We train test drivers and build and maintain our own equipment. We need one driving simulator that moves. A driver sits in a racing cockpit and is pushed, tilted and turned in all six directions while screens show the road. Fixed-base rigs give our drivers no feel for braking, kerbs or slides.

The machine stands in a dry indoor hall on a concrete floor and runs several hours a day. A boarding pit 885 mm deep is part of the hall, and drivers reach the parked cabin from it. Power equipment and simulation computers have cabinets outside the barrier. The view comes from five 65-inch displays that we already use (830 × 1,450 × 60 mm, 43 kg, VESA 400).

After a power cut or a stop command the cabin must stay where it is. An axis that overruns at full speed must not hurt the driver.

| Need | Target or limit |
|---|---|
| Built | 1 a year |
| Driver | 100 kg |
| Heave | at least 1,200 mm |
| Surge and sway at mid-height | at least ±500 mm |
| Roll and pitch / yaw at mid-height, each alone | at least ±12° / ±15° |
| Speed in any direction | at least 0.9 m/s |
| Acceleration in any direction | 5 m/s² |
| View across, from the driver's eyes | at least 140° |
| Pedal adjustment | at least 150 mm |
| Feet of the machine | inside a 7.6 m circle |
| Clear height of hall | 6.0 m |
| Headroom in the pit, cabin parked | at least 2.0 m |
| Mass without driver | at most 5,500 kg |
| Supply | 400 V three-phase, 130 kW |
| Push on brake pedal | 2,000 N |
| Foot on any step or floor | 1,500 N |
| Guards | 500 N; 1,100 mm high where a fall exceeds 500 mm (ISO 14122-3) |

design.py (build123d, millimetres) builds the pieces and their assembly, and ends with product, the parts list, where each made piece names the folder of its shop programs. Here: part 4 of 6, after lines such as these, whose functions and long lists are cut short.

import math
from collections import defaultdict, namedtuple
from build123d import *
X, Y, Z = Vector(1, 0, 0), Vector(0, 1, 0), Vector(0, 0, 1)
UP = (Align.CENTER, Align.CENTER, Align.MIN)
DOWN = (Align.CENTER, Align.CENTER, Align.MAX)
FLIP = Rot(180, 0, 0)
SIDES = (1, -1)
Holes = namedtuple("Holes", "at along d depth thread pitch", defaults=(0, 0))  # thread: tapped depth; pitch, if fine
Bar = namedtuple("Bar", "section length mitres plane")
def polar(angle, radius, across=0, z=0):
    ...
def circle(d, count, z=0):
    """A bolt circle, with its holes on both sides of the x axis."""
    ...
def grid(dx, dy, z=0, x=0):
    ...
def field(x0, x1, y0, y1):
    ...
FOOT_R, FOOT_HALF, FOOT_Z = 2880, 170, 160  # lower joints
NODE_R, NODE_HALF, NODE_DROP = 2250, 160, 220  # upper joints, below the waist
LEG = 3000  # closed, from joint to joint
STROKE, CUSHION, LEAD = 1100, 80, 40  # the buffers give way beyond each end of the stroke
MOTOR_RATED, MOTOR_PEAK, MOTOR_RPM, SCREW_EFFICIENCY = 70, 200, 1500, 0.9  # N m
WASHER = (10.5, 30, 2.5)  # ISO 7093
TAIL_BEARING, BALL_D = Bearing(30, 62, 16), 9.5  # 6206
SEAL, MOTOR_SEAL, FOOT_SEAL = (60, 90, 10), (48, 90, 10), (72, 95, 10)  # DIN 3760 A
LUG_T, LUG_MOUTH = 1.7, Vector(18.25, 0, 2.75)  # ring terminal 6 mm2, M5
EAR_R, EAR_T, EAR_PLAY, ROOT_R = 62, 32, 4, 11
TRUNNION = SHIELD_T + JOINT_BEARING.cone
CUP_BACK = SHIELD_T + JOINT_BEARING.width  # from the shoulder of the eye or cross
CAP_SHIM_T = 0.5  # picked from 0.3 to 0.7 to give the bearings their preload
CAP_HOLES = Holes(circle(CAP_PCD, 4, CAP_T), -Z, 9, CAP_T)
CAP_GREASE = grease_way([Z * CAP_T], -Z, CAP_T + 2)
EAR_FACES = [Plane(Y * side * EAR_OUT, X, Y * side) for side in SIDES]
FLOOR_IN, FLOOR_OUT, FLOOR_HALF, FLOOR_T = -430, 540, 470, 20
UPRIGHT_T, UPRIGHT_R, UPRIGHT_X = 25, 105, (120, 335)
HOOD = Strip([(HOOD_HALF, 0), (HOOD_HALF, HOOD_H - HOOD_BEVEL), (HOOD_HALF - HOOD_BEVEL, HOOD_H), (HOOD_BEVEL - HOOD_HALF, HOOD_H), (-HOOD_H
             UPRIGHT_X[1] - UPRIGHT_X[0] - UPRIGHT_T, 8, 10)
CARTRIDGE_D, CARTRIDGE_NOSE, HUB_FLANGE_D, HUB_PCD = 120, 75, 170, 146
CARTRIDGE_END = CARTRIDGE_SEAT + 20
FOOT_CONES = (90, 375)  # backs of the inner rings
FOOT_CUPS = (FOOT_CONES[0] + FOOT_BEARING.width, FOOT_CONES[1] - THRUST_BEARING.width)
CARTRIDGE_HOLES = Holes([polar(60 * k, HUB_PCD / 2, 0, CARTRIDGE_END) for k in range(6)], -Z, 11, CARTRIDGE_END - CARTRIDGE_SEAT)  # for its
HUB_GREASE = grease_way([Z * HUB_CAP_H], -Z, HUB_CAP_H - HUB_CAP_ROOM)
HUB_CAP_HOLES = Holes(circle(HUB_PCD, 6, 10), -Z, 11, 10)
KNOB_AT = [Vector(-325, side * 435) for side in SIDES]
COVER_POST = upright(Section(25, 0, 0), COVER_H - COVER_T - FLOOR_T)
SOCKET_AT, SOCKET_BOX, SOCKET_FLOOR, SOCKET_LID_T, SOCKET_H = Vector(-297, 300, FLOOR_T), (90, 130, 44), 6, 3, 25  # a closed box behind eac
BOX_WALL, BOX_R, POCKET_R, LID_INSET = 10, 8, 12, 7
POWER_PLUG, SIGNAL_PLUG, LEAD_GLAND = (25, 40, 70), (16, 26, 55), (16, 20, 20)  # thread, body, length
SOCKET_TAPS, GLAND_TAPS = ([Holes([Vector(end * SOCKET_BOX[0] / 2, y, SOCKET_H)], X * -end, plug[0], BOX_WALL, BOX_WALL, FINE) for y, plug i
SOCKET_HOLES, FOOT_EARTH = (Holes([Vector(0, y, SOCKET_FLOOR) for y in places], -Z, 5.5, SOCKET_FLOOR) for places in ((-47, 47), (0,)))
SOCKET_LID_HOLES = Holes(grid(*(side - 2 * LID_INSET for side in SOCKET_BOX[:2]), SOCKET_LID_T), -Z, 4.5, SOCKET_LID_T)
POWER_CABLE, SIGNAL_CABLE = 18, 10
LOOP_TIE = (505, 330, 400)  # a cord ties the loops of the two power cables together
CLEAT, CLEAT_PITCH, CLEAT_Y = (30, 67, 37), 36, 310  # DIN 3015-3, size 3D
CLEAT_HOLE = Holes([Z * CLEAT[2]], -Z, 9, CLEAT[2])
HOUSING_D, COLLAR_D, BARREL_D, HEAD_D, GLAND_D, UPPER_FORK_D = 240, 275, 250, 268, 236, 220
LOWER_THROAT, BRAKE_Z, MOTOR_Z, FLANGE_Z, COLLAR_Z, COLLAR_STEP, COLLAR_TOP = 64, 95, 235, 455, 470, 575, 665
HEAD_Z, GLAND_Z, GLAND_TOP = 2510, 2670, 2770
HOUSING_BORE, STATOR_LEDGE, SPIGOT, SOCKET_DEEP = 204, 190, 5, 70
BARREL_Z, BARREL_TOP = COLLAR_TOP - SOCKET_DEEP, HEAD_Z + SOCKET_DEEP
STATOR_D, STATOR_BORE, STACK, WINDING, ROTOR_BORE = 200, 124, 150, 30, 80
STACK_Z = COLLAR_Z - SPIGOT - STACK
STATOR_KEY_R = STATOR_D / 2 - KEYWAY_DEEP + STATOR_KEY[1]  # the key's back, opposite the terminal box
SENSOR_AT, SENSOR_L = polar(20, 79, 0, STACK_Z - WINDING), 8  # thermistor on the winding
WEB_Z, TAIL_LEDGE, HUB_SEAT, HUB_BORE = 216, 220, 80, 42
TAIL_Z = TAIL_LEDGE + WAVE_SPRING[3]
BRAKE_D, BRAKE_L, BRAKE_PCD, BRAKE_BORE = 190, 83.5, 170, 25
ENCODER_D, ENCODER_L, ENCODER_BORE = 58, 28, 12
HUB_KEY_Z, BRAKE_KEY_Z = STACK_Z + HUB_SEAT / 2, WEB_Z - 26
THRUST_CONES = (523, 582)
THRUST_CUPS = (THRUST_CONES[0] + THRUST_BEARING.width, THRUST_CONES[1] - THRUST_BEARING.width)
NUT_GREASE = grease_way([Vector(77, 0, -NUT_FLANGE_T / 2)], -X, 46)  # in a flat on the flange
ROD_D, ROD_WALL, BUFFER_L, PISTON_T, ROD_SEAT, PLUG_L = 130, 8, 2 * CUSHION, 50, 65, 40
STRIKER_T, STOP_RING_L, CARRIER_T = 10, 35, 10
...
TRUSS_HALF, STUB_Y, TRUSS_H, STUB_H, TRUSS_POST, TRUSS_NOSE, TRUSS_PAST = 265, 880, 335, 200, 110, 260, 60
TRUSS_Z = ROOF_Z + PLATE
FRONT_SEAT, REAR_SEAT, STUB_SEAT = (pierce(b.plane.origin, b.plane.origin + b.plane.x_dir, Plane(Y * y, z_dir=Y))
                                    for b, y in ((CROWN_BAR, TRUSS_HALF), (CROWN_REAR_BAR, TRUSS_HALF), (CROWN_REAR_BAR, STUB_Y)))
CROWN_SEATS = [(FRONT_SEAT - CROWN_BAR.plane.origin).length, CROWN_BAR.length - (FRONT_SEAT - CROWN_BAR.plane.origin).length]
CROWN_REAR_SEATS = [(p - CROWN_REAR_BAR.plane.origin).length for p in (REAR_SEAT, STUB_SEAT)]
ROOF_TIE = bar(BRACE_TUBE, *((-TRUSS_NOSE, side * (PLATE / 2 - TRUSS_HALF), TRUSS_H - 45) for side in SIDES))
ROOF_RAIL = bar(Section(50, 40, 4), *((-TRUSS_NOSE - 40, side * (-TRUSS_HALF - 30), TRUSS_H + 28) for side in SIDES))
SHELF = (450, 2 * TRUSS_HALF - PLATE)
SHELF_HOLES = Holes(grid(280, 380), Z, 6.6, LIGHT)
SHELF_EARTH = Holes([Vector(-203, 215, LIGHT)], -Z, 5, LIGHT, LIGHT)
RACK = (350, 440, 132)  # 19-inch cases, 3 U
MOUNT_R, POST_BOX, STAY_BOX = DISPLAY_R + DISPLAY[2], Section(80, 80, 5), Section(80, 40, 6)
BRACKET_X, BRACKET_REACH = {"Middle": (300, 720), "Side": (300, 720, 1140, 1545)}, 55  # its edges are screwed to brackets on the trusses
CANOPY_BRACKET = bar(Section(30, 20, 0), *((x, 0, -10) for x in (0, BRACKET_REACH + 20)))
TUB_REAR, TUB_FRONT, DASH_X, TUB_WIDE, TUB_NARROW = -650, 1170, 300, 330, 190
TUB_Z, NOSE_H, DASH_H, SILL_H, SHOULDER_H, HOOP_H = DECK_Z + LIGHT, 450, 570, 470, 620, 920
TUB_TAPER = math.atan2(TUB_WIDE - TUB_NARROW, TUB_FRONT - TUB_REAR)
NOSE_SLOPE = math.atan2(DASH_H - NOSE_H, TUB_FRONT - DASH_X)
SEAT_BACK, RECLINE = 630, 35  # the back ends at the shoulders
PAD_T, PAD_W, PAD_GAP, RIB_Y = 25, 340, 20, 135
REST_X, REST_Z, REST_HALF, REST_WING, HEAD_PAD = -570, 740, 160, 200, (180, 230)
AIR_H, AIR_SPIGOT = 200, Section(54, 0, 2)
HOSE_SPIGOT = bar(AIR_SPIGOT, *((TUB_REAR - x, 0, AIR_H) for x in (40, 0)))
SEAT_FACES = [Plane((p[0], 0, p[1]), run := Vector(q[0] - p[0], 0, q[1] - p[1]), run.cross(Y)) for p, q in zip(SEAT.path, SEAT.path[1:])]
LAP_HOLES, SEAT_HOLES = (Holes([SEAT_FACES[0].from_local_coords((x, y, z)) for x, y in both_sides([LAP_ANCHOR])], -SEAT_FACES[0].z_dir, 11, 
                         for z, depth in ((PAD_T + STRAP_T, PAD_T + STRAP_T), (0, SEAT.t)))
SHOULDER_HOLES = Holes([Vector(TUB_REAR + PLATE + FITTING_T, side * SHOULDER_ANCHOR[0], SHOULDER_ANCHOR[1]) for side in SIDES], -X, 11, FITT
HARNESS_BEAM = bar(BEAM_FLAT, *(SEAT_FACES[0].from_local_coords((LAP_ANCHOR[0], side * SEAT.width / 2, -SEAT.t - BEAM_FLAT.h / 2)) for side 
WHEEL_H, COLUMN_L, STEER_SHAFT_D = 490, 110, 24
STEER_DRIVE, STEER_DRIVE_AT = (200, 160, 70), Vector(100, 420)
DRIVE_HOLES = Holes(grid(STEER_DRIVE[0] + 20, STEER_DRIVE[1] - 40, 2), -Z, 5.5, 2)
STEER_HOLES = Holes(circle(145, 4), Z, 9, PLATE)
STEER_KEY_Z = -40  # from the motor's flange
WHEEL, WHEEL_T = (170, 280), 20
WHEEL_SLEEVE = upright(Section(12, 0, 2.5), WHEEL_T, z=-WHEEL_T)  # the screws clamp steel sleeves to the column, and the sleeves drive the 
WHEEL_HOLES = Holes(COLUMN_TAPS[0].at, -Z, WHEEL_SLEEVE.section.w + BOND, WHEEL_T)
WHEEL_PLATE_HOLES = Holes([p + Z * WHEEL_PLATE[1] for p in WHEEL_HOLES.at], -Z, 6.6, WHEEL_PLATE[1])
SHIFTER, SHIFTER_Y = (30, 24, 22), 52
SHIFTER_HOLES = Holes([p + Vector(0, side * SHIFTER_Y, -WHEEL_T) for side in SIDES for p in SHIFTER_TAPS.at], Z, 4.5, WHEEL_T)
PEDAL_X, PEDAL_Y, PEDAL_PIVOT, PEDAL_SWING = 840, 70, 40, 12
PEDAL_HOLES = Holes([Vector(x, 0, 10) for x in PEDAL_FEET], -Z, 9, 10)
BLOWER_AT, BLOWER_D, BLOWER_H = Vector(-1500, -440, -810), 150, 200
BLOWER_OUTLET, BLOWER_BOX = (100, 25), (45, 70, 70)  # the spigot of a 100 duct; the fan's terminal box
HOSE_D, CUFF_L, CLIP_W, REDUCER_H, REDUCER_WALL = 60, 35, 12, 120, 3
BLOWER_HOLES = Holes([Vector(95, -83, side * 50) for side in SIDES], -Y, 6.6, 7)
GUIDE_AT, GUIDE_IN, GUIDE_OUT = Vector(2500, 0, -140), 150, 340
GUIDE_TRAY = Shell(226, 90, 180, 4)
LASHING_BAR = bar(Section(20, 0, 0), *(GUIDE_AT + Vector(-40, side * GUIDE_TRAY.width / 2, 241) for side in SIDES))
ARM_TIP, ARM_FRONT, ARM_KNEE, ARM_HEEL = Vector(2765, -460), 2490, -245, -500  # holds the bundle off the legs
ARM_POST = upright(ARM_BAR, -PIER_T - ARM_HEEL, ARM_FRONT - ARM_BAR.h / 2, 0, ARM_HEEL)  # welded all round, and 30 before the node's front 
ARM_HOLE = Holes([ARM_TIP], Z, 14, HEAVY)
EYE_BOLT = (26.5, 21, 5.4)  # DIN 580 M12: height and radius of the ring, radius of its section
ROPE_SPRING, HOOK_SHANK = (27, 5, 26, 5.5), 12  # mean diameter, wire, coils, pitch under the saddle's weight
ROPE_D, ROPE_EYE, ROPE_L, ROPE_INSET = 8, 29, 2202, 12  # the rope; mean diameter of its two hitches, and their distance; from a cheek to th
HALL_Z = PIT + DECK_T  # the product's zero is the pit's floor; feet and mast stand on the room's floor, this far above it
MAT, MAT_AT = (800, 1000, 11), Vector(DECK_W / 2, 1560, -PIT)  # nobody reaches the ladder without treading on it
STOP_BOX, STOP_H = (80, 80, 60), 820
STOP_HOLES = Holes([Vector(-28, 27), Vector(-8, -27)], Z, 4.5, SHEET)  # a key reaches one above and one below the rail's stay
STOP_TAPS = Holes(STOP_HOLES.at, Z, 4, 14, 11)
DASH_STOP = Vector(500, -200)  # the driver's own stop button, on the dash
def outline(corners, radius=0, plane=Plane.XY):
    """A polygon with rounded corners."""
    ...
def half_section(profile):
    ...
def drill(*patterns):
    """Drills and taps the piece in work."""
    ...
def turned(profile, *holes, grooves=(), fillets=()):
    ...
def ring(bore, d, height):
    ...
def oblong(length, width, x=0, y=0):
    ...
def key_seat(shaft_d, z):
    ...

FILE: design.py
def make_blower():
    half, (outlet, rise) = BLOWER_H / 2, BLOWER_OUTLET
    with BuildPart() as piece:
        revolve(half_section([(0, -half + 20), (110, -half + 20), (110, -half), (120, -half), (120, -70), (BLOWER_D, -50), (BLOWER_D, -8), (BLOWER_D + 16, -8), (BLOWER_D + 16, 8),
                              (BLOWER_D, 8), (BLOWER_D, 70), (110, half), (outlet, half), (outlet, half + rise, 1), (outlet - 5, half + rise), (outlet - 5, half - 20), (0, half - 20)]), Axis.Z)
        extrude(outline(oblong(*BLOWER_BOX[1:]), 8, Plane.YZ.offset(BLOWER_D / 2 - 10)), BLOWER_BOX[0] + 10)
        extrude(outline(field(-25, 110, -90, -83), plane=Plane.XY.offset(-70)), 140)
        extrude(outline(field(-25, 25, -83, -60), plane=Plane.XY.offset(-40)), 80)
        drill(BLOWER_HOLES)
    return piece.part


def make_hose_cuff():
    """The plain end of the cooling hose."""
    return ring(AIR_SPIGOT.w, HOSE_D, CUFF_L)


def make_hose_clip():
    """DIN 3017, drawn tight into the cuff."""
    with BuildPart() as piece:
        add(ring(HOSE_D - 0.6, HOSE_D + 1, CLIP_W))
        with Locations(Plane((HOSE_D / 2 + 4.5, 0, CLIP_W / 2), X, Y)):
            Box(9, CLIP_W, 18)
            Cylinder(3.5, 17, align=UP)
    return piece.part


def make_eye_bolt(shank=20):
    height, radius, section = EYE_BOLT
    with BuildPart() as piece:
        revolve(half_section([(0, 0), (30, 0), (30, 4.5), (7, 10), (0, 10)]), Axis.Z)
        with Locations(Z * height):
            Torus(radius, section, rotation=(90, 0, 0))
        if shank:
            Cylinder(6, shank, align=DOWN)
    return piece.part


def make_rope_spring():
    """An extension spring with a hook at each end; its coils are drawn as rings"""
    d, wire, coils, pitch = ROPE_SPRING
    with BuildPart() as piece:
        with BuildSketch(Plane.XZ):
            with Locations((d / 2, coils * pitch / 2)):
                Rectangle(wire / 2, coils * pitch - pitch)
                with GridLocations(0, pitch, 1, coils):
                    Circle(wire / 2)
        revolve(axis=Axis.Z)
        for z, way in ((0, -1), (coils * pitch, 1)):
            root, bend = z - way * pitch / 2, z + way * HOOK_SHANK
            with BuildLine(Plane.XZ) as hook:
                Line((d / 2, root), (d / 2, bend))
                ThreePointArc((d / 2, bend), (0, bend + way * d / 2), (-d / 2, bend))
            with BuildSketch(Plane((d / 2, 0, root))):
                Circle(wire / 2 - 0.1)
            sweep(path=hook.wire())
    return piece.part


def make_saddle_rope():
    """Hitched to the spring's hook and to a spacer of the saddle; the knots are drawn as rings"""
    with BuildPart() as piece:
        with BuildSketch(Plane.XY.offset(ROPE_EYE / 2)):
            Circle(ROPE_D / 2 - 0.2)
        extrude(amount=ROPE_L - ROPE_EYE)
        with Locations(*(Plane(Z * z, Y, X) for z in (0, ROPE_L))):
            Torus(ROPE_EYE / 2, ROPE_D / 2)
    return piece.part


def make_safety_mat():
    with BuildPart() as piece:
        extrude(outline(oblong(*MAT[:2]), 20), MAT[2])
        chamfer(piece.edges().group_by(Axis.Z)[-1], 3)
    return piece.part

def make_stop_box():
    with BuildPart() as piece:
        extrude(outline(oblong(*STOP_BOX[:2]), 6), STOP_BOX[2])
        fillet(piece.edges().group_by(Axis.Z)[-1], 3)
        drill(STOP_TAPS)
    return piece.part


def make_stop_button():
    lid = STOP_BOX[2]
    return turned([(0, lid), (30, lid), (30, lid + 20), (40, lid + 20), (40, lid + 39, 5), (0, lid + 39)])


# ---------------------------------------------------------------- Places, bodies, joins and the order of assembly
PLACES, BODIES = defaultdict(list), defaultdict(list, ground=[])
HALL = Pos(Z * HALL_Z)
JOINS, JOINTS, LOOPS, STOPS, COUPLES, DRIVES, CABLES, MOUNTED, LOADS = [], [], [], [], [], [], [], [], []
EARTH_COLOUR, ORANGE, HOSE_FINISH = "#a5c41e plastic", "#f06a1e plastic", "#5a2c22 rubber"


def located(place):
    return place.location if isinstance(place, Plane) else place


def mirrored(plane, t=0):
    """The place of a flat piece, turned over, on the other side of the plane y = 0."""
    flip = lambda v: Vector(v.X, -v.Y, v.Z)
    return Plane(flip(plane.origin + plane.z_dir * t), flip(plane.x_dir), -flip(plane.z_dir))


def join(how, copy, *others):
    JOINS.extend([copy, other, how] for other in others)


class Bench:
    """Pieces that are put together one after another, in one frame."""

    def __init__(self, name, frame, body, steps=None):
        self.name, self.frame, self.body = name, located(frame), body
        self.steps = [] if steps is None else steps

    def at(self, place=Location(), body=None, steps=None):
        """The same bench, seen from another frame."""
        return Bench(self.name, self.frame * located(place), body or self.body, steps or self.steps)

    def aside(self, name, place=Location(), body=None):
        """A bench of its own, for a group that is built first."""
        return Bench(f"{self.name} {name}", self.frame * located(place), body or self.body)

    def point(self, p):
        return (self.frame * Pos(Vector(p))).position

    def way(self, v):
        return self.point(v) - self.frame.position

    def copy(self, piece, place=Location(), body=None):
        PLACES[piece].append(self.frame * located(place))
        BODIES[body or self.body].append(name := f"{piece}-{len(PLACES[piece])}")
        return name

    def step(self, copies, way, travel, then=None):
        """The way in is given from the place outward; "then" is a second straight move."""
        route = {"from": self.way(way), "travel": travel} if then is None else {"path": [self.way(way) * travel, self.way(then)]}
        self.steps.append({"put": copies, **(route if self.steps else {})})
        return copies

    def put(self, piece, place=Location(), way=Z, travel=100, body=None, then=None, **joins):
        name, = self.step([self.copy(piece, place, body)], way, travel, then)
        for how, others in joins.items():
            join(how, name, *([others] if isinstance(others, str) else others))
        return name

    def unit(self, parts, place, way, travel, then=None):
        """The fixed and the moving part of one bought unit."""
        return self.step([self.copy(piece, place, body) for piece, body in parts.items()], way, travel, then)

    def screws(self, size, holes, travel=None, then=None):
        copies = [self.copy(f"Screw {size}", Plane(p, z_dir=-holes.along)) for p in holes.at]
        return self.step(copies, -holes.along, travel or int(size.split("x")[1]) + 5, then)

    def take(self, group, way, travel, then=None):
        self.steps.append({"group": group.name, "steps": group.steps})
        self.step([f"@{group.name}"], way, travel, then)

    def run(self, *points):
        """A stretch of cable on this body."""
        return [(self.body, self.point(p)) for p in points]


def cable(d, finish, *stretches):
    points = [point for stretch in stretches for point in stretch]
    legs = [b[1] - a[1] for a, b in zip(points, points[1:])]
    ways = [(a + b).normalized() for a, b in zip([legs[0], *legs], [*legs, legs[-1]])]
    CABLES.append({"d": d, "finish": finish, "through": [[body, p, way] for (body, p), way in zip(points, ways)]})


def earth(stud, size, *stretches, travel=70):
    """A protective conductor on a screw of its own; the spot under the lug is left bare."""
    stud.put("Earth lug", travel=travel)
    stud.put(f"Screw {size}", Pos(Z * LUG_T), travel=travel)
    cable(4.8, EARTH_COLOUR, stud.run(LUG_MOUTH, LUG_MOUTH + Vector(9, 0, 2)), *stretches)


def hinge(name, on, moves, bench, axis, **words):
    JOINTS.append({"name": name, "type": "hinge", "on": on, "moves": moves, "at": bench.frame.position, "axis": bench.way(axis), **words})


def bearing(bench, kind, place, way, travel, shaft_body):
    return bench.unit({f"{kind} bearing outer ring": None, f"{kind} bearing inner ring": shaft_body}, place, way, travel)


def trunnion_bearing(bench, shaft, shaft_body):
    """Shield and bearing on a journal that rises along z from its shoulder."""
    bench.put("Bearing shield", travel=45, body=shaft_body)
    cup, cone = bearing(bench, "Joint", Pos(Z * CUP_BACK) * FLIP, Z, 40, shaft_body)
    join("press", cone, shaft)
    return cup


def nipples(bench, holes):
    bench.step([bench.copy("Grease nipple", Plane(p, z_dir=-holes.along)) for p in holes.at], -holes.along, 15)


def bearing_cap(bench):
    bench.put("Cap shim", travel=20)
    cap = bench.at(Pos(Z * CAP_SHIM_T))
    cap.put("Bearing cap", travel=20)
    cap.screws("M8x25", CAP_HOLES)
    nipples(cap, CAP_GREASE)


def pin_joint(bench, fork_copy, shaft, shaft_body):
    """Pins the eye of a shaft in the fork of this bench; a sleeve through the far ear backs the eye under the press.
    Both bearings are pressed on before either cap is fitted, with the anvil on the pin's far end."""
    pin = bench.put("Joint pin", Plane.XZ, Y, 150, shaft_body, press=shaft)
    for face in EAR_FACES:
        join("press", trunnion_bearing(bench.at(face.offset(-EAR_T - EAR_PLAY)), pin, shaft_body), fork_copy)
    for face in EAR_FACES:
        bearing_cap(bench.at(face))


def build_drive(leg, screw, collar, turning):
    """Motor, tail bearing, brake and encoder go over the screw's journal from below."""
    leg.put("Motor seal", Pos(Z * (COLLAR_Z + WINDING)), -Z, 420, press=collar)  # keeps the thrust bearings' grease from motor and brake
    leg.put("Hub key", key_seat(HUB_BORE, HUB_KEY_Z), X, 20, turning)
    rotor_set = leg.aside("rotor", Pos(Z * STACK_Z), turning)
    rotor = rotor_set.put("Rotor", way=-Z, travel=160, press=rotor_set.put("Rotor hub"))
    leg.take(rotor_set, -Z, 380)
    leg.put("Lock nut KM8", Pos(Z * STACK_Z) * FLIP, -Z, 220, turning)
    motor = leg.aside("motor")
    stator = motor.put("Stator", Pos(Z * STACK_Z))
    motor.put("Stator key", Plane((-STATOR_KEY_R, 0, STACK_Z + STACK / 2), Z, -X), -X, 20, glue=stator)
    motor.put("Motor housing", way=-Z, travel=200, glue=stator)
    motor.put("Thermistor", Pos(SENSOR_AT), -Z, 60, glue=stator)
    leg.take(motor, -Z, 400)
    leg.screws("M8x30", FLANGE_HOLES)
    join("press", bearing(leg, "Ball", Pos(Z * TAIL_Z), -Z, 140, turning)[1], screw)
    leg.put("Wave spring", Pos(Z * TAIL_LEDGE), -Z, 140)
    leg.put("Brake key", key_seat(BRAKE_BORE, BRAKE_KEY_Z), X, 20, turning)
    leg.put("Brake housing", way=-Z, travel=140)
    brake = leg.at(Pos(Z * WEB_Z) * FLIP)
    brake.unit({"Brake body": None, "Brake disc": turning}, Location(), Z, 130)
    brake.screws("M8x100", BRAKE_HOLES, 150)
    encoder = brake.at(Pos(Z * BRAKE_L))
    join("clamp", encoder.unit({"Encoder body": None, "Encoder hub": turning}, Location(), Z, 50)[1], screw)
    encoder.screws("M4x12", ENCODER_HOLES, 55)
    leg.put("Release screw", Plane((YOKE_PAD + RELEASE_GAP + RELEASE_SCREW[1], 0, RELEASE_TAP.at[0].Z), Z, X), X, 60)
    return stator, rotor


def top_side(leg):
    return math.copysign(LEAD_TURN, leg.way(Y).Z)


def build_terminals(leg):
    box = leg.at(BOX_SEAT)
    box.put("Terminal box", travel=30)
    box.screws("M5x16", BOX_HOLES, 70)
    earth(box.at(Plane(BOX_EARTH.at[0], -X, Z)), "M5x16", box.run((-51, -16, 20), (-51, 4, 36), (-47, 24, 49), (-30, 34, 50), (-16, 20, 49), (-20, 4, 47), (PLUG_PORTS[0].at[0].X + 7, 0, BOX_H)))
    box.step([box.copy("Standoff", Pos(p)) for p in STANDOFF_TAPS.at], Z, 60)
    board = box.at(Pos(BOARD_X, 0, BOX_FLOOR + STANDOFF))
    board.put("Junction board", travel=45)
    board.screws("M3x6", BOARD_HOLES, 50)
    box.put("Lead gland", Plane(BOX_GLAND_TAP.at[0], z_dir=X), X, 10)
    lid = box.aside("lid", Pos(Z * BOX_H))  # its sockets are screwed in before they are wired
    lid.put("Terminal lid")
    for piece, port in zip(("Power connector", "Signal connector"), PLUG_PORTS):
        lid.put(piece, Pos(port.at[0]), travel=20)
    box.take(lid, Z, 20)
    box.at(Pos(Z * BOX_H)).screws("M4x16", LID_HOLES)
    for piece, z in zip(("End switch", "Limit switch", "Limit switch", "End switch", "Breather", "Port plug"), (*SWITCH_Z.values(), BREATHER_Z, PORT_Z)):
        leg.put(piece, Plane((BARREL_D / 2, 0, z), Z, X), X, 20)
    holder = leg.at(Rot(0, 0, top_side(leg)) * SWITCH_BAR.plane.location)
    holder.put("Switch bar")
    holder.screws("M8x20", SWITCH_BAR_HOLES)
    holder.put("Park switch", Pos(PARK_TAP.at[0]), travel=40)


def wire_leg(leg, foot, side):
    box, port = leg.at(BOX_SEAT), BOX_PORT.at[0].X
    (power, signal), top = (p.at[0].X for p in PLUG_PORTS), BOX_H + LID_T
    plugs = {name: (BOARD_X + x, y, BOX_FLOOR + STANDOFF + BOARD_T) for name, (x, y) in BOARD_PLUGS.items()}
    face, socket_z = SOCKET_AT.X + SOCKET_BOX[0] / 2, FLOOR_T + SOCKET_H
    on_floor = lambda *points: foot.run(*((x, side * y, z) for x, y, z in points))
    power_y, signal_y = (SOCKET_AT.Y + tap.at[0].Y for tap in SOCKET_TAPS)
    cleat = lambda k: [(x, CLEAT_Y + k * CLEAT_PITCH / 2, FLOOR_T + CLEAT[2] / 2) for x in (50, CLEAT[0] / 2, -CLEAT[0] / 2, -50)]
    cable(POWER_CABLE, ORANGE, box.run((power, 0, top + POWER_PLUG[2]), (power, 0, top + POWER_PLUG[2] + 50)),
          on_floor((360, 350, 440), LOOP_TIE, (570, 325, 235), (420, 335, 110), (150, 332, 48), *cleat(1), (-120, power_y, socket_z), (face + POWER_PLUG[2], power_y, socket_z)))
    for body, p, way in CABLES[-1]["through"][2:6]:  # black ties round the loop
        cable(3, "black plastic", Bench("", Plane(p, z_dir=way), body).run(*circle(POWER_CABLE + 3, 8), polar(20, (POWER_CABLE + 3) / 2)))
    cable(SIGNAL_CABLE, "light grey plastic", box.run((signal, 0, top + SIGNAL_PLUG[2]), (signal, 0, top + SIGNAL_PLUG[2] + 40)),
          on_floor((250, 330, 490), (330, 280, 380), (220, 255, 290), (110, 240, 390), (240, 250, 480), (450, 290, 420), (520, 300, 240), (380, 305, 95), (140, 296, 44),
                   *cleat(-1), (-140, signal_y, socket_z), (face + SIGNAL_PLUG[2], signal_y, socket_z)))
    # Three phases and the stator's earth, thermistor, brake, encoder and the loom to the board. Each lead to the lid lies in a bight, so that the lid lifts 70
    winding = STACK_Z - WINDING
    for p, colour in zip(grid(5, 5), ("brown plastic", "black plastic", "grey plastic", EARTH_COLOUR)):
        bight = [(x, math.copysign(y, p.Y), z + p.X) for x, y, z in ((-26, 10, 44), (-19, 25, 40), (-34, 40, 35), (-49, 25, 30), (-41, 9, 24))]
        cable(4.8, colour, box.run(p + Vector(power, 0, BOX_H), *bight, *(p + Vector(port + 2, 0, z) for z in (BOX_FLOOR, -16))), leg.run((78 + 2 * p.X, p.Y, winding)))
    cable(2, "white plastic", box.run(plugs["thermistor"], (-6, 18, 32), (port + 7, 8, 14), (port + 6, 8, -16)), leg.run((90, 12, winding - 14), SENSOR_AT - Z * SENSOR_L))
    past_brake = lambda angle, z: [polar(angle, BRAKE_D / 2 + 2.6, 0, at) for at in (MOTOR_Z + 12, MOTOR_Z + SPIGOT, WEB_Z, z + 20, z)]
    cable(4, "red plastic", box.run(plugs["brake"], (-16, -5, 33), (port - 2, -8, 14), (port - 4, -7, -8), (port - 5, -7, -15)),
          leg.run(*past_brake(6, WEB_Z - 48), polar(6, BRAKE_D / 2, 0, WEB_Z - 55)))
    cable(4, "green plastic", box.run((signal, 2, BOX_H), (40, 14, 45), (32, 36, 46), (5, 32, 48), (-14, 12, 38), (port - 4, 7, 12), (port - 4, 7, -8), (port - 5, 7, -15)),
          leg.run(*past_brake(-6, WEB_Z - BRAKE_L - 3), (84, -13, 113), (60, -6, 110), (ENCODER_D / 2, 0, 114)))
    cable(5, "grey plastic", box.run((signal, -2, BOX_H), (39, -8, 44), (46, -25, 43), (31, -38, 43), (17, -25, 43), (25, -6, 36), plugs["feed"]))
    turn = top_side(leg)
    for k, (name, z) in enumerate({**SWITCH_Z, "park switch": PARK_Z}.items()):
        lane, (y, rise, _) = math.copysign(3.2, turn) * (k - 2.5), polar(72 * k, 2.7)
        gland = [(x, y, BOX_GLAND_TAP.at[0].Z + rise) for x in (BOX_L / 2 - BOX_WALL, BOX_L / 2, BOX_L / 2 + 20, BOX_L / 2 + 35)]
        collar = [polar(turn * share, COLLAR_D / 2 + out, lane, at) for share, out, at in ((0.3, 10, FLANGE_Z - 10), (0.7, 5, COLLAR_Z + 10), (1, 2, CLIP_Z - 12), (1, 2, CLIP_Z + 12), (1, 0, COLLAR_TOP))]
        tied = [polar(turn, BARREL_D / 2 + 1.7, lane, tie + dz) for tie in TIE_Z for dz in (-20, 0, 20) if tie < z]
        if name == "park switch":
            last = [polar(turn, HEAD_D / 2 + out, 0, at) for out, at in ((6, HEAD_Z), (22, BARREL_TOP), (22, z - 70), (44, z - 20), (SWITCH_FLAT.h + 22, z))]
        else:
            last = [*(polar(turn * n / 3, BARREL_D / 2 + 10, 0, z - 15 - 5 * n) for n in (2, 1)), (162, 0, z - 15), (BARREL_D / 2 + 22, 0, z)]
        cable(3, "light grey plastic", box.run(plugs[name], (43, plugs[name][1] / 2, 36), *gland), leg.run(*collar, *tied, *last))


def build_leg(n, foot, inner_upright, side, node):
    """One leg with both its joints, ready to slide into its foot."""
    low, high = foot.point((0, side * FOOT_HALF, FOOT_Z)), node.point(Y * -side * NODE_HALF)
    along, radial, node_radial = (high - low).normalized(), foot.way(X), node.way(X)
    frame = lambda origin, z, pin: Plane(origin, pin.cross(z), z)
    low_pin, high_pin = along.cross(radial).normalized(), node_radial.cross(along).normalized()
    shaft_body, housing, turning, sliding, cross_body = (f"{part} {n}" for part in ("foot shaft", "housing", "screw", "rod", "cross"))
    leg = Bench(f"leg {n}", frame(low, along, low_pin), housing)
    axle = Bench(leg.name, frame(low, radial, low_pin), "ground", leg.steps)
    top = Bench(leg.name, frame(high, -along, high_pin), sliding, leg.steps)
    crossing = Bench(leg.name, frame(high, node_radial, high_pin), "cabin", leg.steps)

    screw, nut = leg.step([leg.copy("Ball screw", body=turning), leg.copy("Ball nut", Pos(Z * PISTON_Z), sliding)], Z, 0)
    nipples(leg.at(Pos(Z * PISTON_Z), sliding), NUT_GREASE)
    steady = leg.aside("steady", Pos(Z * SCREW_TIP), f"steady {n}")
    bush = steady.put("Screw steady")
    outer, inner = bearing(steady, "Ball", Location(), -Z, 30, turning)
    join("press", outer, bush)
    steady.put("Bore circlip", FLIP, -Z, 20, snap=bush)
    join("press", inner, screw)
    leg.take(steady, Z, 40)
    leg.put("Circlip", Pos(Z * (SCREW_TIP + TAIL_BEARING.width)), Z, 20, turning, snap=screw)
    ram = leg.aside("ram", body=sliding)
    piston = ram.put("Piston", Pos(Z * PISTON_Z))
    rod = ram.put("Rod", ROD.plane, weld=piston)  # TIG
    top.at(Pos(Z * (LEG - PLUG_Z)) * FLIP, steps=ram.steps).put("Rod plug", weld=rod)
    ram.put("Guide ring", Pos(Z * PISTON_Z), -Z, glue=piston)
    stop_tube = ram.put("Stop tube", STOP_TUBE.plane, Z, 2100, glue=piston)
    leg.take(ram, Z, 1360)
    leg.at(Pos(Z * PISTON_Z), sliding).screws("M12x40", NUT_HOLES)

    cushion = leg.aside("cushion")
    low_buffer = cushion.put("Buffer", Pos(Z * BARREL_Z) * BUFFER.plane.location)
    stop_ring = cushion.put("Stop ring", STOP_RING.plane, glue=cushion.put("Striker plate", Pos(Z * (BARREL_Z + BUFFER_L)), glue=low_buffer))
    leg.take(cushion, -Z, 710)
    collar_set = leg.aside("collar")  # the collar stands on the press's table for its upper bearing and its seal
    collar = collar_set.put("Thrust collar")
    upper_cup, upper_cone = bearing(collar_set, "Thrust", Pos(Z * THRUST_CUPS[1]), Z, 120, turning)
    join("press", upper_cup, collar)
    collar_set.put("Shaft seal", Pos(Z * (BARREL_Z - 1 - SEAL[2])), press=collar)  # lip outward, so that spent grease gets past it
    leg.take(collar_set, -Z, 570)  # a sleeve through the collar's bore pushes the inner ring up to the screw's shoulder
    join("glue", collar, low_buffer)
    lower_cup, lower_cone = bearing(leg, "Thrust", Pos(Z * THRUST_CUPS[0]) * FLIP, -Z, 450, turning)
    join("press", lower_cup, collar)
    join("press", screw, upper_cone, lower_cone)
    leg.put("Lock nut KM10", Pos(Z * THRUST_CONES[0]) * FLIP, -Z, 430, turning)
    nipples(leg, COLLAR_GREASE)
    stator, rotor = build_drive(leg, screw, collar, turning)
    lower_fork = leg.put("Lower fork", way=-Z, travel=20)
    leg.screws("M8x180", LOWER_FORK_HOLES)

    barrel = leg.put("Barrel", BARREL.plane, Z, 2250, glue=collar)
    leg.put("Guide head", Rot(0, 0, top_side(leg)), travel=380, glue=barrel)
    guide = leg.aside("guide")
    carrier = guide.put("Bush carrier")
    guide.put("Guide bush", press=carrier)
    high_buffer = guide.put("Buffer", Pos(Z * (BARREL_TOP - BUFFER_L)) * BUFFER.plane.location, -Z, glue=carrier)
    striker = guide.put("Striker plate", Pos(Z * (BARREL_TOP - BUFFER_L - STRIKER_T)), -Z, glue=high_buffer)
    leg.take(guide, Z, 440)
    leg.put("Rod wiper", Pos(Z * (WELL_Z - WIPER_T)), travel=160, press=leg.put("Wiper gland", travel=180))
    leg.screws("M6x30", GLAND_HOLES)
    upper_fork = top.put("Upper fork", way=-Z, travel=60)
    top.screws("M16x80", UPPER_FORK_HOLES)
    build_terminals(leg)
    leg.at(Rot(0, 0, top_side(leg))).put("Lead clip", Pos(Z * CLIP_Z), X, 20, glue=collar)
    for z in TIE_Z:
        leg.steps.append({"put": [tie := leg.copy("Cable tie", Pos(Z * z) * Rot(0, 0, top_side(leg)))], "in_place": "tied"})
        join("tie", tie, barrel)

    cross = crossing.put("Cross", way=Plane(crossing.frame).to_local_coords(high + along), travel=200, body=cross_body)
    pin_joint(top, upper_fork, cross, cross_body)
    node_cups = [trunnion_bearing(crossing.at(Pos(Z * z) * turn), cross, cross_body) for z, turn in zip(CROSS_SHOULDERS, (FLIP, Location()))]
    shaft = axle.put("Foot shaft", way=Plane(axle.frame).to_local_coords(low - along), travel=200, body=shaft_body)
    pin_joint(leg, lower_fork, shaft, shaft_body)

    hub = foot.at(Plane((0, side * FOOT_HALF, FOOT_Z), Y, X))
    insert = hub.aside(f"cartridge {n}")
    cartridge = insert.put("Cartridge")
    inner_cup, inner_cone = bearing(insert, "Foot", Pos(Z * FOOT_CUPS[0]) * FLIP, -Z, 50, shaft_body)
    join("press", inner_cup, cartridge)
    insert.put("Foot seal", Pos(Z * (CARTRIDGE_NOSE + 2 + FOOT_SEAL[2])) * FLIP, -Z, 20, press=cartridge)
    hub.take(insert, Z, 300)
    join("press", cartridge, inner_upright)
    hub.screws("M10x40", CARTRIDGE_HOLES)
    hub.take(leg, -Z, 330)  # a puller on the shaft's thread bears on the cartridge, and draws the shaft into its bearing
    outer_cup, outer_cone = bearing(hub, "Thrust", Pos(Z * FOOT_CUPS[1]), Z, 50, shaft_body)
    join("press", outer_cup, cartridge)
    join("press", shaft, inner_cone, outer_cone)
    hub.put("Lock nut KM10", Pos(Z * FOOT_CONES[1]), Z, 30, shaft_body)
    hub.put("Hub cap", Pos(Z * CARTRIDGE_END), Z, 30)
    hub.at(Pos(Z * CARTRIDGE_END)).screws("M10x25", HUB_CAP_HOLES)
    nipples(hub.at(Pos(Z * CARTRIDGE_END)), HUB_GREASE)
    wire_leg(leg, foot, side)

    hinge(f"foot roll {n}", "ground", shaft_body, axle, Z * side, range=[-30, 35])
    hinge(f"foot pitch {n}", shaft_body, housing, leg, Y, range=[-30, 30])
    JOINTS.append({"name": leg.name, "type": "turn-slide", "on": housing, "moves": sliding, "at": low, "axis": along, "range": {"slide": [0, STROKE], "turn": [-45, 45]}})
    hinge(f"motor {n}", housing, turning, leg, Z)
    hinge(f"tip {n}", turning, steady.body, steady, Z)  # friction in the rod keeps the steady from turning with the screw
    hinge(f"head pitch {n}", sliding, cross_body, top, Y, range=[-35, 25])
    if n == 1:
        hinge("head roll 1", cross_body, "cabin", crossing, Z, range=[-42, 42])
    else:  # each of the cross's two bearings closes the loop
        LOOPS.extend({"between": [cross_body, "cabin"], "at": crossing.point(Z * (z + math.copysign(TRUNNION - 10, z))), "axis": node_radial} for z in CROSS_SHOULDERS)
    slide, thrust = f"{leg.name}.slide", 2000 * math.pi * SCREW_EFFICIENCY / LEAD
    STOPS.extend([{"joint": slide, "at": 0, "between": [piston, stop_ring]}, {"joint": slide, "at": STROKE, "between": [stop_tube, striker]}])
    # The rod's twist turns the nut too, and the controller allows for it
    COUPLES.append({"follows": f"motor {n}", "drive": slide, "ratio": -360 / LEAD, "between": [screw, nut], "unit": True})
    DRIVES.append({"joint": slide, "by": [stator, rotor], "rated": round(MOTOR_RATED * thrust), "peak": round(MOTOR_PEAK * thrust), "speed": MOTOR_RPM * LEAD / 60, "brake": True})
    return node_cups


def weld_foot(foot):
    """MAG fillet welds. Uprights and hood are welded into a housing that fits the mill, and bored in line; only then does it go on the floor plate."""
    floor = foot.put("Floor plate")
    housing = foot.aside("housing")
    standing = lambda x: Plane((x, 0, FLOOR_T), Y, X)
    walls = [housing.put(piece, standing(x)) for piece, x in zip(("Inner upright", "Outer upright"), UPRIGHT_X)]
    hood = housing.put("Foot hood", Pos(UPRIGHT_X[1] - HOOD.width / 2, 0, FLOOR_T) * Rot(0, 0, 90), Z, 260, weld=walls)
    foot.take(housing, Z, 100)
    join("weld", floor, *walls, hood)
    for p in KNOB_AT:
        foot.put("Cover post", Pos(p + Z * FLOOR_T) * COVER_POST.plane.location, weld=floor)
    return floor, walls[0]


def wire_foot(foot):
    """Each leg's two cables rise from the floor duct, pass a gland, and end on their sockets inside an earthed box with a screwed lid."""
    half = SOCKET_BOX[0] / 2
    for side in SIDES:
        box = foot.at(Plane((SOCKET_AT.X, side * SOCKET_AT.Y, FLOOR_T), X * side, Z))
        box.put("Socket box")
        box.screws("M5x16", SOCKET_HOLES, 60)
        for kind, tap, d, finish in zip(("Power", "Signal"), SOCKET_TAPS, (POWER_CABLE, SIGNAL_CABLE), (ORANGE, "light grey plastic")):
            port = box.at(Plane((0, tap.at[0].Y, SOCKET_H), X * side, Z))
            for piece, way in ((f"{kind} connector", X), (f"{kind} gland", -X)):
                port.put(piece, Plane(way * half, Y, way), way, 20)
            cable(d, finish, port.run((-280, 0, -FLOOR_T - SOCKET_H), *(X * x for x in (-200, -120, -half, half - 6))))
        power = SOCKET_TAPS[0].at[0].Y
        earth(box.at(Plane(FOOT_EARTH.at[0], -Y, Z)), "M5x16", box.run((-side * 20, -24, 12), (-side * 26, -6, 20), (0, 8, 24), (side * (half - 6), power - 9, SOCKET_H)))
        lid = box.at(Pos(Z * SOCKET_BOX[2]))
        lid.put("Socket lid", travel=20)
        lid.screws("M4x12", SOCKET_LID_HOLES)
        cleat = foot.at(Plane((0, side * CLEAT_Y, FLOOR_T), X * side, Z))
        cleat.put("Cable cleat")
        cleat.screws("M8x50", CLEAT_HOLE)
    cable(3, "black plastic", foot.run(*((LOOP_TIE[0], side * LOOP_TIE[1], LOOP_TIE[2]) for side in SIDES)))


def anchor(bench, base, holes, across):
    for side in SIDES:
        row = [p for p in holes.at if (p.dot(across) >= 0) == (side > 0)]
        for piece, z in (("Anchor stud", -holes.depth), ("Anchor washer", 0), ("Anchor nut", 5)):
            copies = bench.step([bench.copy(piece, Pos(p + Z * z)) for p in row], Z, 50, across * side * 30)
            if piece == "Anchor stud":
                MOUNTED.extend(copies)
                join("glue", base, *copies)


def close_node(node, cups):
    """The node's plates go over the bearings of two crosses, and the dowelled block between them."""
    front, back = node.at(Plane(X * NODE_FRONT, Y, X)), node.at(Plane(X * NODE_BACK, -Y, -X))
    back.put("Node back", travel=40, press=[pair[0] for pair in cups])
    middle = node.aside(f"node {len(PLACES['Node back'])}", Pos(Z * BLOCK_Z))
    block = middle.put("Node block")
    for holes in BLOCK_DOWELS:
        dowels = [middle.copy("Node dowel", Plane(p - holes.along * NODE_DOWEL[1] / 2, z_dir=holes.along)) for p in holes.at]
        join("press", block, *middle.step(dowels, -holes.along, 25))
    node.take(middle, X, 25, then=Z * 100)
    front.put("Node front", travel=40, press=[pair[1] for pair in cups])
    nipples(front, FRONT_GREASE)
    front.screws("M12x60", FRONT_HOLES)
    back.screws("M12x40", Holes([p - Z * BACK_SINKS.depth for p in BACK_HOLES.at], -Z, 0, 0))
    for side in SIDES:
        bearing_cap(back.at(Pos(side * NODE_HALF, 0, EAR_T)))


def round_cabin(cabin, piece, shape, turns, rear=None, welds=lambda angle: ()):
    """Puts a ring's bars or a row of facets all round the cabin; gives the copies by the bearing of their middles."""
    is_bar, copies = isinstance(shape, Bar), {}
    places = {angle: (piece, Plane(Rot(0, 0, angle - turns.first) * shape.plane.location)) for angle in turns.angles}
    if rear:
        rear_piece, rear_shape, angle = rear
        places |= {angle: (rear_piece, rear_shape.plane), -angle: (rear_piece, mirrored(rear_shape.plane, 0 if is_bar else PLATE))}
    for angle, (name, plane) in sorted(places.items()):
        beside = [copies.get(angle - 30)] if is_bar else []
        way = polar(angle, 1) if is_bar else (Vector(plane.z_dir.X, plane.z_dir.Y) * plane.z_dir.dot(polar(angle, 1))).normalized()
        copies[angle] = cabin.put(name, plane, way, 250, weld=[c for c in (*beside, *welds(angle)) if c])
    return copies


Turns = namedtuple("Turns", "first angles")  # the bearing of the copy that is drawn, and of all copies
ON_CORNERS, BETWEEN_CORNERS = range(-120, 121, 30), range(-105, 106, 30)

def weld_belly(cabin):
    """The cabin is MIG-welded from the bottom up, in a jig."""
    sole = round_cabin(cabin, "Sole bar", SOLE_BAR, Turns(15, BETWEEN_CORNERS), ("Sole rear bar", SOLE_REAR_BAR, 135))
    keels = {side: cabin.put("Keel", place, weld=sole[135 * side]) for side, place in zip(SIDES, (KEEL_FACE, mirrored(KEEL_FACE, PLATE)))}
    girders = [cabin.put("Girder", Plane(X * (side * GIRDER_X - PLATE / 2), Y, X), Z, 250, weld=[*keels.values(), sole[angle], sole[-angle]]) for side, angle in ((1, 75), (-1, 105))]
    landing = weld_hatch(cabin, sole, keels[-1], girders[0])
    floors = [landing, cabin.put("Front floor", Pos(Z * DECK_Z), weld=[*keels.values(), landing])]
    floors.append(cabin.put("Side floor", Pos(Z * DECK_Z), weld=[keels[1], *girders, floors[1]]))
    toe_board = cabin.put("Guard toe board", Plane((FLOOR_REAR, 0, TUB_Z), -Y, -X), weld=floors[::2])
    floor_at = {angle: floors[(angle > -60) + (angle > 60)] for angle in BETWEEN_CORNERS}
    keel_at = {135 * side: keels[side] for side in SIDES}
    skirt = round_cabin(cabin, "Skirt facet", SKIRT, Turns(15, BETWEEN_CORNERS), ("Skirt rear facet", SKIRT_REAR, 135), lambda a: [sole[a]])
    chine = round_cabin(cabin, "Chine bar", CHINE_BAR, Turns(15, BETWEEN_CORNERS), ("Chine rear bar", CHINE_REAR_BAR, 135), lambda a: [skirt[a], keel_at.get(a), floor_at.get(a)])
    lower = round_cabin(cabin, "Lower belly facet", BELLY_UP, Turns(15, BETWEEN_CORNERS), ("Lower belly rear facet", BELLY_UP_REAR, 135), lambda a: [chine[a]])
    upper = round_cabin(cabin, "Upper belly facet", BELLY_DOWN, Turns(0, ON_CORNERS), ("Upper belly rear facet", BELLY_DOWN_REAR, 150), lambda a: [lower.get(a - 15), lower.get(a + 15)])
    return sole, keels, girders, floors, toe_board, upper


def weld_walls(cabin, keels, belly):
    nodes, keel_at = (-120, 0, 120), {150 * side: keels[side] for side in SIDES}
    waist = round_cabin(cabin, "Waist bar", WAIST_BAR, Turns(30, [a for a in ON_CORNERS if a not in nodes]), ("Waist rear bar", WAIST_REAR_BAR, 150), lambda a: [belly[a], keel_at.get(a)])
    beams = round_cabin(cabin, "Node beam", NODE_BEAM, Turns(0, nodes), welds=lambda a: [belly[a], waist[a - 30], waist[a + 30]])
    cheeks = [Plane((NODE_R, side * (NODE_W / 2 + CHEEK_GAP), BLOCK_Z - NODE_DROP), X, Y * side) for side in SIDES]
    for a in nodes:
        pier = cabin.at(Rot(0, 0, a))
        waist[a] = pier.put("Pier floor", Pos(Z * -PIER_T), weld=[beams[a], waist[a - 30], waist[a + 30]])
        for place in cheeks:
            pier.put("Node cheek", place, -Z, weld=waist[a])
    end = Plane((DOOR_X, DOOR_Y, -WAIST_BOX.h / 2), X, -Y)
    ends = [cabin.put("Waist end plate", place, weld=waist[150 * side]) for side, place in zip(SIDES, (end, mirrored(end, PLATE)))]
    door_bar = cabin.put("Door bar", DOOR_BAR.plane, weld=ends)
    for end_plate, pair in zip(reversed(ends), DOOR_LUGS_AT):
        for place in pair:
            cabin.put("Door lug", place, place.z_dir, 50, weld=[end_plate, door_bar])
    lower = round_cabin(cabin, "Lower wall facet", WALL_UP, Turns(0, ON_CORNERS), ("Lower wall rear facet", WALL_UP_REAR, 150), lambda a: [waist[a]])
    sides = Turns(15, range(-135, 136, 30))
    upper = round_cabin(cabin, "Upper wall facet", WALL_DOWN, sides, ("Upper wall rear facet", WALL_DOWN_REAR, 165), lambda a: [lower.get(a - 15), lower.get(a + 15)])
    crown = round_cabin(cabin, "Crown bar", CROWN_BAR, sides, ("Crown rear bar", CROWN_REAR_BAR, 165), lambda a: [upper[a]])
    join("weld", crown[165], crown[-165])
    for side, place in zip(SIDES, (DOOR_TUBE.plane, mirrored(DOOR_TUBE.plane))):
        cabin.put("Door tube", place, X, 250, weld=[waist[150 * side], crown[165 * side]])
    fronts, gussets = {}, {}
    for a in (0, 30, -30, 90, -90, 120, -120, 150, -150):
        place = Plane(polar(abs(a), CROWN_R, 0, WALL_H), polar(abs(a), 1), Z)
        gussets[a] = cabin.put("Crown rear gusset" if abs(a) == 150 else "Crown gusset", place if a >= 0 else mirrored(place, PLATE), weld=[crown[a - 15], crown[a + 15]])
    for a in nodes:
        pier = cabin.at(Rot(0, 0, a))
        fronts[a] = pier.put("Pier front", PIER_FRONT.plane, X, weld=waist[a])
        for side, wall, brace in zip(SIDES, (PIER_SIDE.plane, mirrored(PIER_SIDE.plane, PLATE)), (BRACE.plane, mirrored(BRACE.plane))):
            pier.put("Pier side", wall, polar(55 * side, 1), weld=[waist[a], fronts[a], upper[a + 15 * side]])
            pier.put("Brace", brace, polar(45 * side, 1), weld=[waist[a], gussets[a + 30 * side]])
    for z in LIP_Z:
        round_cabin(cabin.at(Pos(Z * z)), "Crown lip", CROWN_LIP, sides, ("Crown rear lip", CROWN_REAR_LIP, 165), lambda a: [crown[a]])
    return waist, beams, crown, fronts, cheeks


def weld_hatch(cabin, sole, keel, front_girder):
    """Step and landing in front of the hatch."""
    step = cabin.put("Hatch step", HATCH_STEP.plane, Z, 250, weld=[keel, sole[-105]])
    girder = cabin.put("Hatch girder", Plane(X * (HATCH_X + PLATE / 2), -Y, -X), Z, 250, weld=[keel, sole[-75]])
    edge = cabin.put("Landing bar", LANDING_BAR.plane, weld=[girder, front_girder])
    LOADS.append({"on": step, "newtons": 1500, "way": -Z, "at": cabin.point(HATCH_STEP.plane.from_local_coords((300, 0, STEP_BOX.h / 2)))})  # a climber's foot
    return cabin.put("Landing", Pos(Z * DECK_Z), weld=[keel, girder, front_girder, edge])


def weld_guard(floor, landing, side_floor, bulkhead, toe_board, waist):
    """Gives the knee rail behind the hatch."""
    posts = [floor.put("Guard post", Pos(p) * GUARD_POST.plane.location, weld=(landing, bulkhead, side_floor)[k // 2]) for k, p in enumerate(GUARD_POSTS)]
    knee, top = ([floor.put(piece, Pos(Z * (h - GUARD_BOX.h / 2)) * rail.plane.location, Z, GUARD_H - h + 40, weld=posts[k:k + 2]) for k, (piece, rail) in enumerate(GUARD_RAILS)]
                 for h in (GUARD_KNEE, GUARD_H))
    join("weld", toe_board, *posts[1:-1])
    floor.put("Guard tie", Pos(Z * -TUB_Z) * GUARD_TIE.plane.location, Z, 500, then=Vector(0, -400, 600), weld=[posts[-1], waist])
    LOADS.append({"on": top[1], "newtons": 500, "way": floor.way(-X), "at": floor.point((GUARD_X, LID_MIDDLE, GUARD_H))})  # the driver falls against it
    return knee[1]


def hang_lid(floor, landing, knee_rail):
    """Its two hinges hold it wherever it is left, and shut at any heave that the legs can give; its switch lies in the stop circuit."""
    floor.put("Hatch switch", Plane(HATCH_SWITCH_TAP.at[0] - Z * LIGHT, Y, -Z), -Z, 20)
    floor.put("Signal gland", Pos(HATCH_LEAD_HOLE.at[0] - Z * LIGHT), travel=20)
    frame = floor.at(Pos(X * -GIRDER_X))
    flap = frame.aside("lid", body="hatch lid")
    lid = flap.put("Hatch lid")
    for y in HINGES_Y:
        flap.put("Lid rib", Pos(Y * y) * LID_RIB.plane.location, -Z, weld=lid)
    frame.take(flap, Z, 100)
    for y in HINGES_Y:
        frame.put("Hinge packer", Pos(Y * y), travel=50, then=X * 150)
        seat = frame.at(Pos(0, y, THIN))
        leaves = seat.unit({"Torque hinge fixed leaf": None, "Torque hinge moving leaf": flap.body}, Location(), Z, 50, X * 150)
        for side, body, size, grip in ((1, flap.body, "M6x16", THIN), (-1, frame.body, "M6x25", THIN + LIGHT)):
            seat.at(body=body).screws(size, LEAF_HOLES[side], 50, X * 150)
            seat.step([seat.copy("Nut M6", Pos(p.X, p.Y, -grip) * FLIP, body) for p in LEAF_HOLES[side].at], -Z, 20, Y * (LID_MIDDLE - y))
    hinge(flap.body, frame.body, flap.body, frame.at(Pos(0, LID_MIDDLE, THIN + HINGE_D / 2)), -Y, range=[0, LID_SWING], holds_by=leaves)
    STOPS.extend({"joint": flap.body, "at": angle, "between": [lid, other]} for angle, other in ((0, landing), (LID_SWING, knee_rail)))
    LOADS.append({"on": lid, "newtons": 1500, "way": -Z, "at": frame.point((LID_X[1] / 2, LID_MIDDLE, THIN))})  # the driver steps on it


def weld_guide(pier, floor, front):
    """The rounded guide over which the bundle enters the left pier, and the arm below it."""
    arm = pier.put("Cable arm", Plane.XZ.offset(-HEAVY / 2), X, weld=pier.put("Arm post", ARM_POST.plane, -Z, weld=floor))
    LOADS.append({"on": arm, "newtons": 300, "way": pier.way(Y), "at": pier.point((ARM_TIP.X + ARM_HOLE.d, 0, ARM_TIP.Y))})  # the bundle swings sideways
    half = GUIDE_TRAY.width / 2
    cheeks = [pier.put("Guide cheek", Plane(GUIDE_AT + Y * y, X, -Y), X, weld=front) for y in (half + LIGHT, -half)]
    pier.put("Guide tray", Plane(GUIDE_AT, X, -Y), X + Z, 300, weld=cheeks)
    pier.put("Lashing bar", LASHING_BAR.plane, Z, 150, weld=cheeks)  # each cable is tied to it, and to the saddle's spacers; the ties aren't drawn


def shelve(shelf, piece):
    shelf.put(piece, Pos(Z * LIGHT), -X, 300, then=Z * 400)
    shelf.screws("M6x16", SHELF_HOLES, then=X * -380)
    earth(shelf.at(Plane(SHELF_EARTH.at[0], -Y, Z)), "M5x8", shelf.run((-203, 160, 25), (-RACK[0] / 2, 145, 30)), travel=400)


def weld_tub(tub):
    floor = tub.put("Tub floor", Pos(Z * -LIGHT))
    seat = tub.put("Seat shell", weld=floor)
    across = lambda x: Plane(X * x, Z, X)
    frames = [tub.put(piece, across(x), Z, 400, weld=floor) for piece, x in (("Rear bulkhead", TUB_REAR), ("Dash bulkhead", DASH_X), ("Front bulkhead", TUB_FRONT - PLATE))]
    beam = tub.put("Harness beam", HARNESS_BEAM.plane, Y, 450, weld=seat)
    ribs = [tub.put("Back rib", Plane.XZ.offset(side * RIB_Y - LIGHT / 2), Y * -side, 220, weld=[floor, seat, frames[0], beam]) for side in SIDES]
    rest = tub.put("Head rest", Plane((REST_X, 0, REST_Z), X, Y), weld=ribs)
    tub.put("Thigh rib", Plane.XZ.offset(-LIGHT / 2), X, 300, weld=[floor, seat])
    tub.put("Hose spigot", HOSE_SPIGOT.plane, -X, weld=frames[0])
    frames.append(tub.put("Pedal plate", Pos(X * PEDAL_X), weld=floor))
    right = Plane((TUB_REAR, -TUB_WIDE), polar(math.degrees(TUB_TAPER), 1), polar(math.degrees(TUB_TAPER), 0, -1))
    sides = [tub.put("Tub side", place, way, weld=[floor, *frames]) for place, way in ((right, -Y), (mirrored(right, LIGHT), Y))]
    tub.put("Nose deck", Pos(DASH_X, 0, DASH_H) * Rot(0, math.degrees(NOSE_SLOPE), 0), weld=sides)
    return floor, seat, rest, frames[0]


def furnish_tub(tub, seat, rest):
    for piece, face in zip(("Back pad", "Seat pad", "Thigh pad"), SEAT_FACES):
        tub.at(face).put(piece, travel=30, glue=seat)
    tub.put("Head pad", Plane((REST_X, 0, REST_Z), Y, X), Z, 250, glue=rest)
    for side in SIDES:
        tub.put("Head pad", Plane((REST_X + PAD_T + 5 + HEAD_PAD[0] / 2, side * REST_HALF, REST_Z), X, Y * -side), Z, 250, glue=rest)
    tub.put("Harness", way=X, travel=180, then=Z * 400)
    LOADS.append({"on": seat, "newtons": 2000, "way": tub.way(-X), "at": tub.at(SEAT_FACES[0]).point(X * (SEAT_BACK - 300))})  # the driver's full push on the brake
    tub.screws("M10x50", LAP_HOLES)
    tub.screws("M10x35", SHOULDER_HOLES)
    for piece, x in (("Washer M10", TUB_REAR), ("Nut M10", TUB_REAR - WASHER[2])):
        tub.step([tub.copy(piece, Plane((x, p.Y, p.Z), z_dir=-X)) for p in SHOULDER_HOLES.at], -X, 25)
    drive = tub.at(Pos(STEER_DRIVE_AT))
    drive.put("Steering drive")
    drive.screws("M5x8", DRIVE_HOLES, 90)
    dash = tub.at(Plane((DASH_X, 0, WHEEL_H), Z, X))
    motor, shaft = dash.unit({"Steering motor": None, "Steering shaft": "wheel"}, Pos(Z * PLATE), Z, 98, X * 250)
    dash.screws("M8x25", STEER_HOLES)
    wheel = dash.at(Pos(Z * (PLATE - 20 - COLUMN_L)), "wheel")
    dash.put("Steering key", key_seat(STEER_SHAFT_D, PLATE + STEER_KEY_Z), X, 20, "wheel")
    wheel.put("Steering column", way=-Z, travel=50)
    wheel.put("Set screw", Plane((0, STEER_SHAFT_D / 2 + 10, COLUMN_L - 20), Z, Y), Y, 20)
    rim = wheel.put("Steering wheel", way=-Z, travel=40)
    join("glue", rim, *wheel.step([wheel.copy("Wheel sleeve", Pos(p) * WHEEL_SLEEVE.plane.location) for p in WHEEL_HOLES.at], -Z, 30))
    boss = wheel.at(Pos(Z * -WHEEL_T) * FLIP)
    boss.put("Wheel plate", travel=20)
    boss.screws("M6x35", WHEEL_PLATE_HOLES)
    for side in SIDES:
        wheel.put("Paddle shifter", Plane(Y * side * SHIFTER_Y, X * side, Z), X, 150)
    wheel.screws("M4x30", SHIFTER_HOLES)
    stop = dash.at(Pos(DASH_STOP - X * WHEEL_H) * FLIP)
    stop.unit({"Stop box": None, "Stop button": None}, Location(), X, 150)
    stop.at(Pos(Z * -PLATE)).screws("M4x16", STOP_HOLES, 260, Y * DASH_STOP.Y)
    tub.put("Knee pad", Plane(X * (DASH_X - PAD_T), Z, X), -X, 350, then=Z * 500, glue="Dash bulkhead-1")
    hinge("steering", "cabin", "wheel", dash, Z, range=[-180, 180])
    DRIVES.append({"joint": "steering", "by": [motor, shaft], "rated": 20, "peak": 40, "speed": 1200})
    for name, side in (("brake pedal", 1), ("throttle pedal", -1)):
        pedal = tub.at(Pos(PEDAL_X, side * PEDAL_Y, HEAVY))
        base, lever = pedal.unit({"Pedal base": None, "Pedal lever": name}, Location(), Z, 520)
        pedal.screws("M8x20", PEDAL_HOLES)
        hinge(name, "cabin", name, pedal.at(Pos(Z * PEDAL_PIVOT)), Y, range=[0, PEDAL_SWING], holds_by=[base, lever])  # the unit's own spring returns it to its stop
        STOPS.extend({"joint": name, "at": angle, "between": [lever, base]} for angle in (0, PEDAL_SWING))


def weld_roof(roof):
    """Gives the places of its shoes, each with the way to the opening beside it, and of its shelves."""
    shoes, webs = [], {}

    def truss(name, angle, x, y, bar_plane, seat, to=()):
        frame = roof.at(Rot(0, 0, angle) * Pos(x + TRUSS_PAST, y, TRUSS_Z))
        web = frame.put(f"{name} truss", Plane(Y * PLATE / 2, X, -Y), X, weld=to)
        frame.put(f"{name} chord", weld=web)
        at = bar_plane.from_local_coords(X * seat)
        place = Plane((at.X, at.Y, ROOF_Z), bar_plane.y_dir.cross(Z), Z)
        roof.put("Truss shoe", place, -Z, weld=web)
        shoes.append((place, place.to_local_coords(place.origin + polar(angle, -350, math.copysign(150, -y if name == "Stub" else y)))))
        return web

    regular = lambda angle, side: Plane(Rot(0, 0, angle) * (CROWN_BAR.plane if side > 0 else mirrored(CROWN_BAR.plane)).location)
    for side, rear_bar in zip(SIDES, (CROWN_REAR_BAR.plane, mirrored(CROWN_REAR_BAR.plane))):
        angle = 120 * side
        webs[0, side] = truss("Main", 0, FRONT_SEAT.X, side * TRUSS_HALF, regular(0, side), CROWN_SEATS[0])
        rear = webs[180, -side] = truss("Main", 180, -REAR_SEAT.X, -side * TRUSS_HALF, rear_bar, CROWN_REAR_SEATS[0], webs[0, side])
        webs[angle, -side] = truss("Long", angle, FRONT_SEAT.X, -side * TRUSS_HALF, regular(angle, -side), CROWN_SEATS[0], webs[0, side])
        webs[angle, side] = truss("Short", angle, FRONT_SEAT.X, side * TRUSS_HALF, regular(angle, side), CROWN_SEATS[0], rear)
        truss("Stub", 180, -STUB_SEAT.X, -side * STUB_Y, rear_bar, CROWN_REAR_SEATS[1], webs[angle, side])
    for side in SIDES:
        for name, angle, at, way in (("Middle", 0, side, -side), ("Side", 0, side, side), ("Side", 120 * side, -side, -side)):
            for x in BRACKET_X[name]:
                root = Plane(polar(angle, x, at * TRUSS_HALF + way * PLATE / 2, ROOF_Z + STAY_BOX.h), polar(angle, 0, way), Z)
                roof.at(root).put("Canopy bracket", CANOPY_BRACKET.plane, -Z, weld=webs[angle, at])
    shelves = {}
    for angle in (0, 180, 120, -120):
        pair = [webs[angle, side] for side in SIDES]
        bay = roof.at(Rot(0, 0, angle) * Pos(TRUSS_PAST + (-REAR_SEAT.X if angle == 180 else FRONT_SEAT.X), 0, TRUSS_Z))
        if angle % 180:
            bay.put("Roof rail", ROOF_RAIL.plane, weld=[web.replace("truss", "chord") for web in pair])
        else:
            bay.put("Roof tie", ROOF_TIE.plane, -Z, 350, weld=pair)
        if angle:
            shelves[angle] = bay.frame * Pos(-TRUSS_NOSE - SHELF[0] / 2, 0, 12)
            bay.put("Equipment shelf", bay.frame.inverse() * shelves[angle], -Z, weld=pair)
    return shoes, shelves
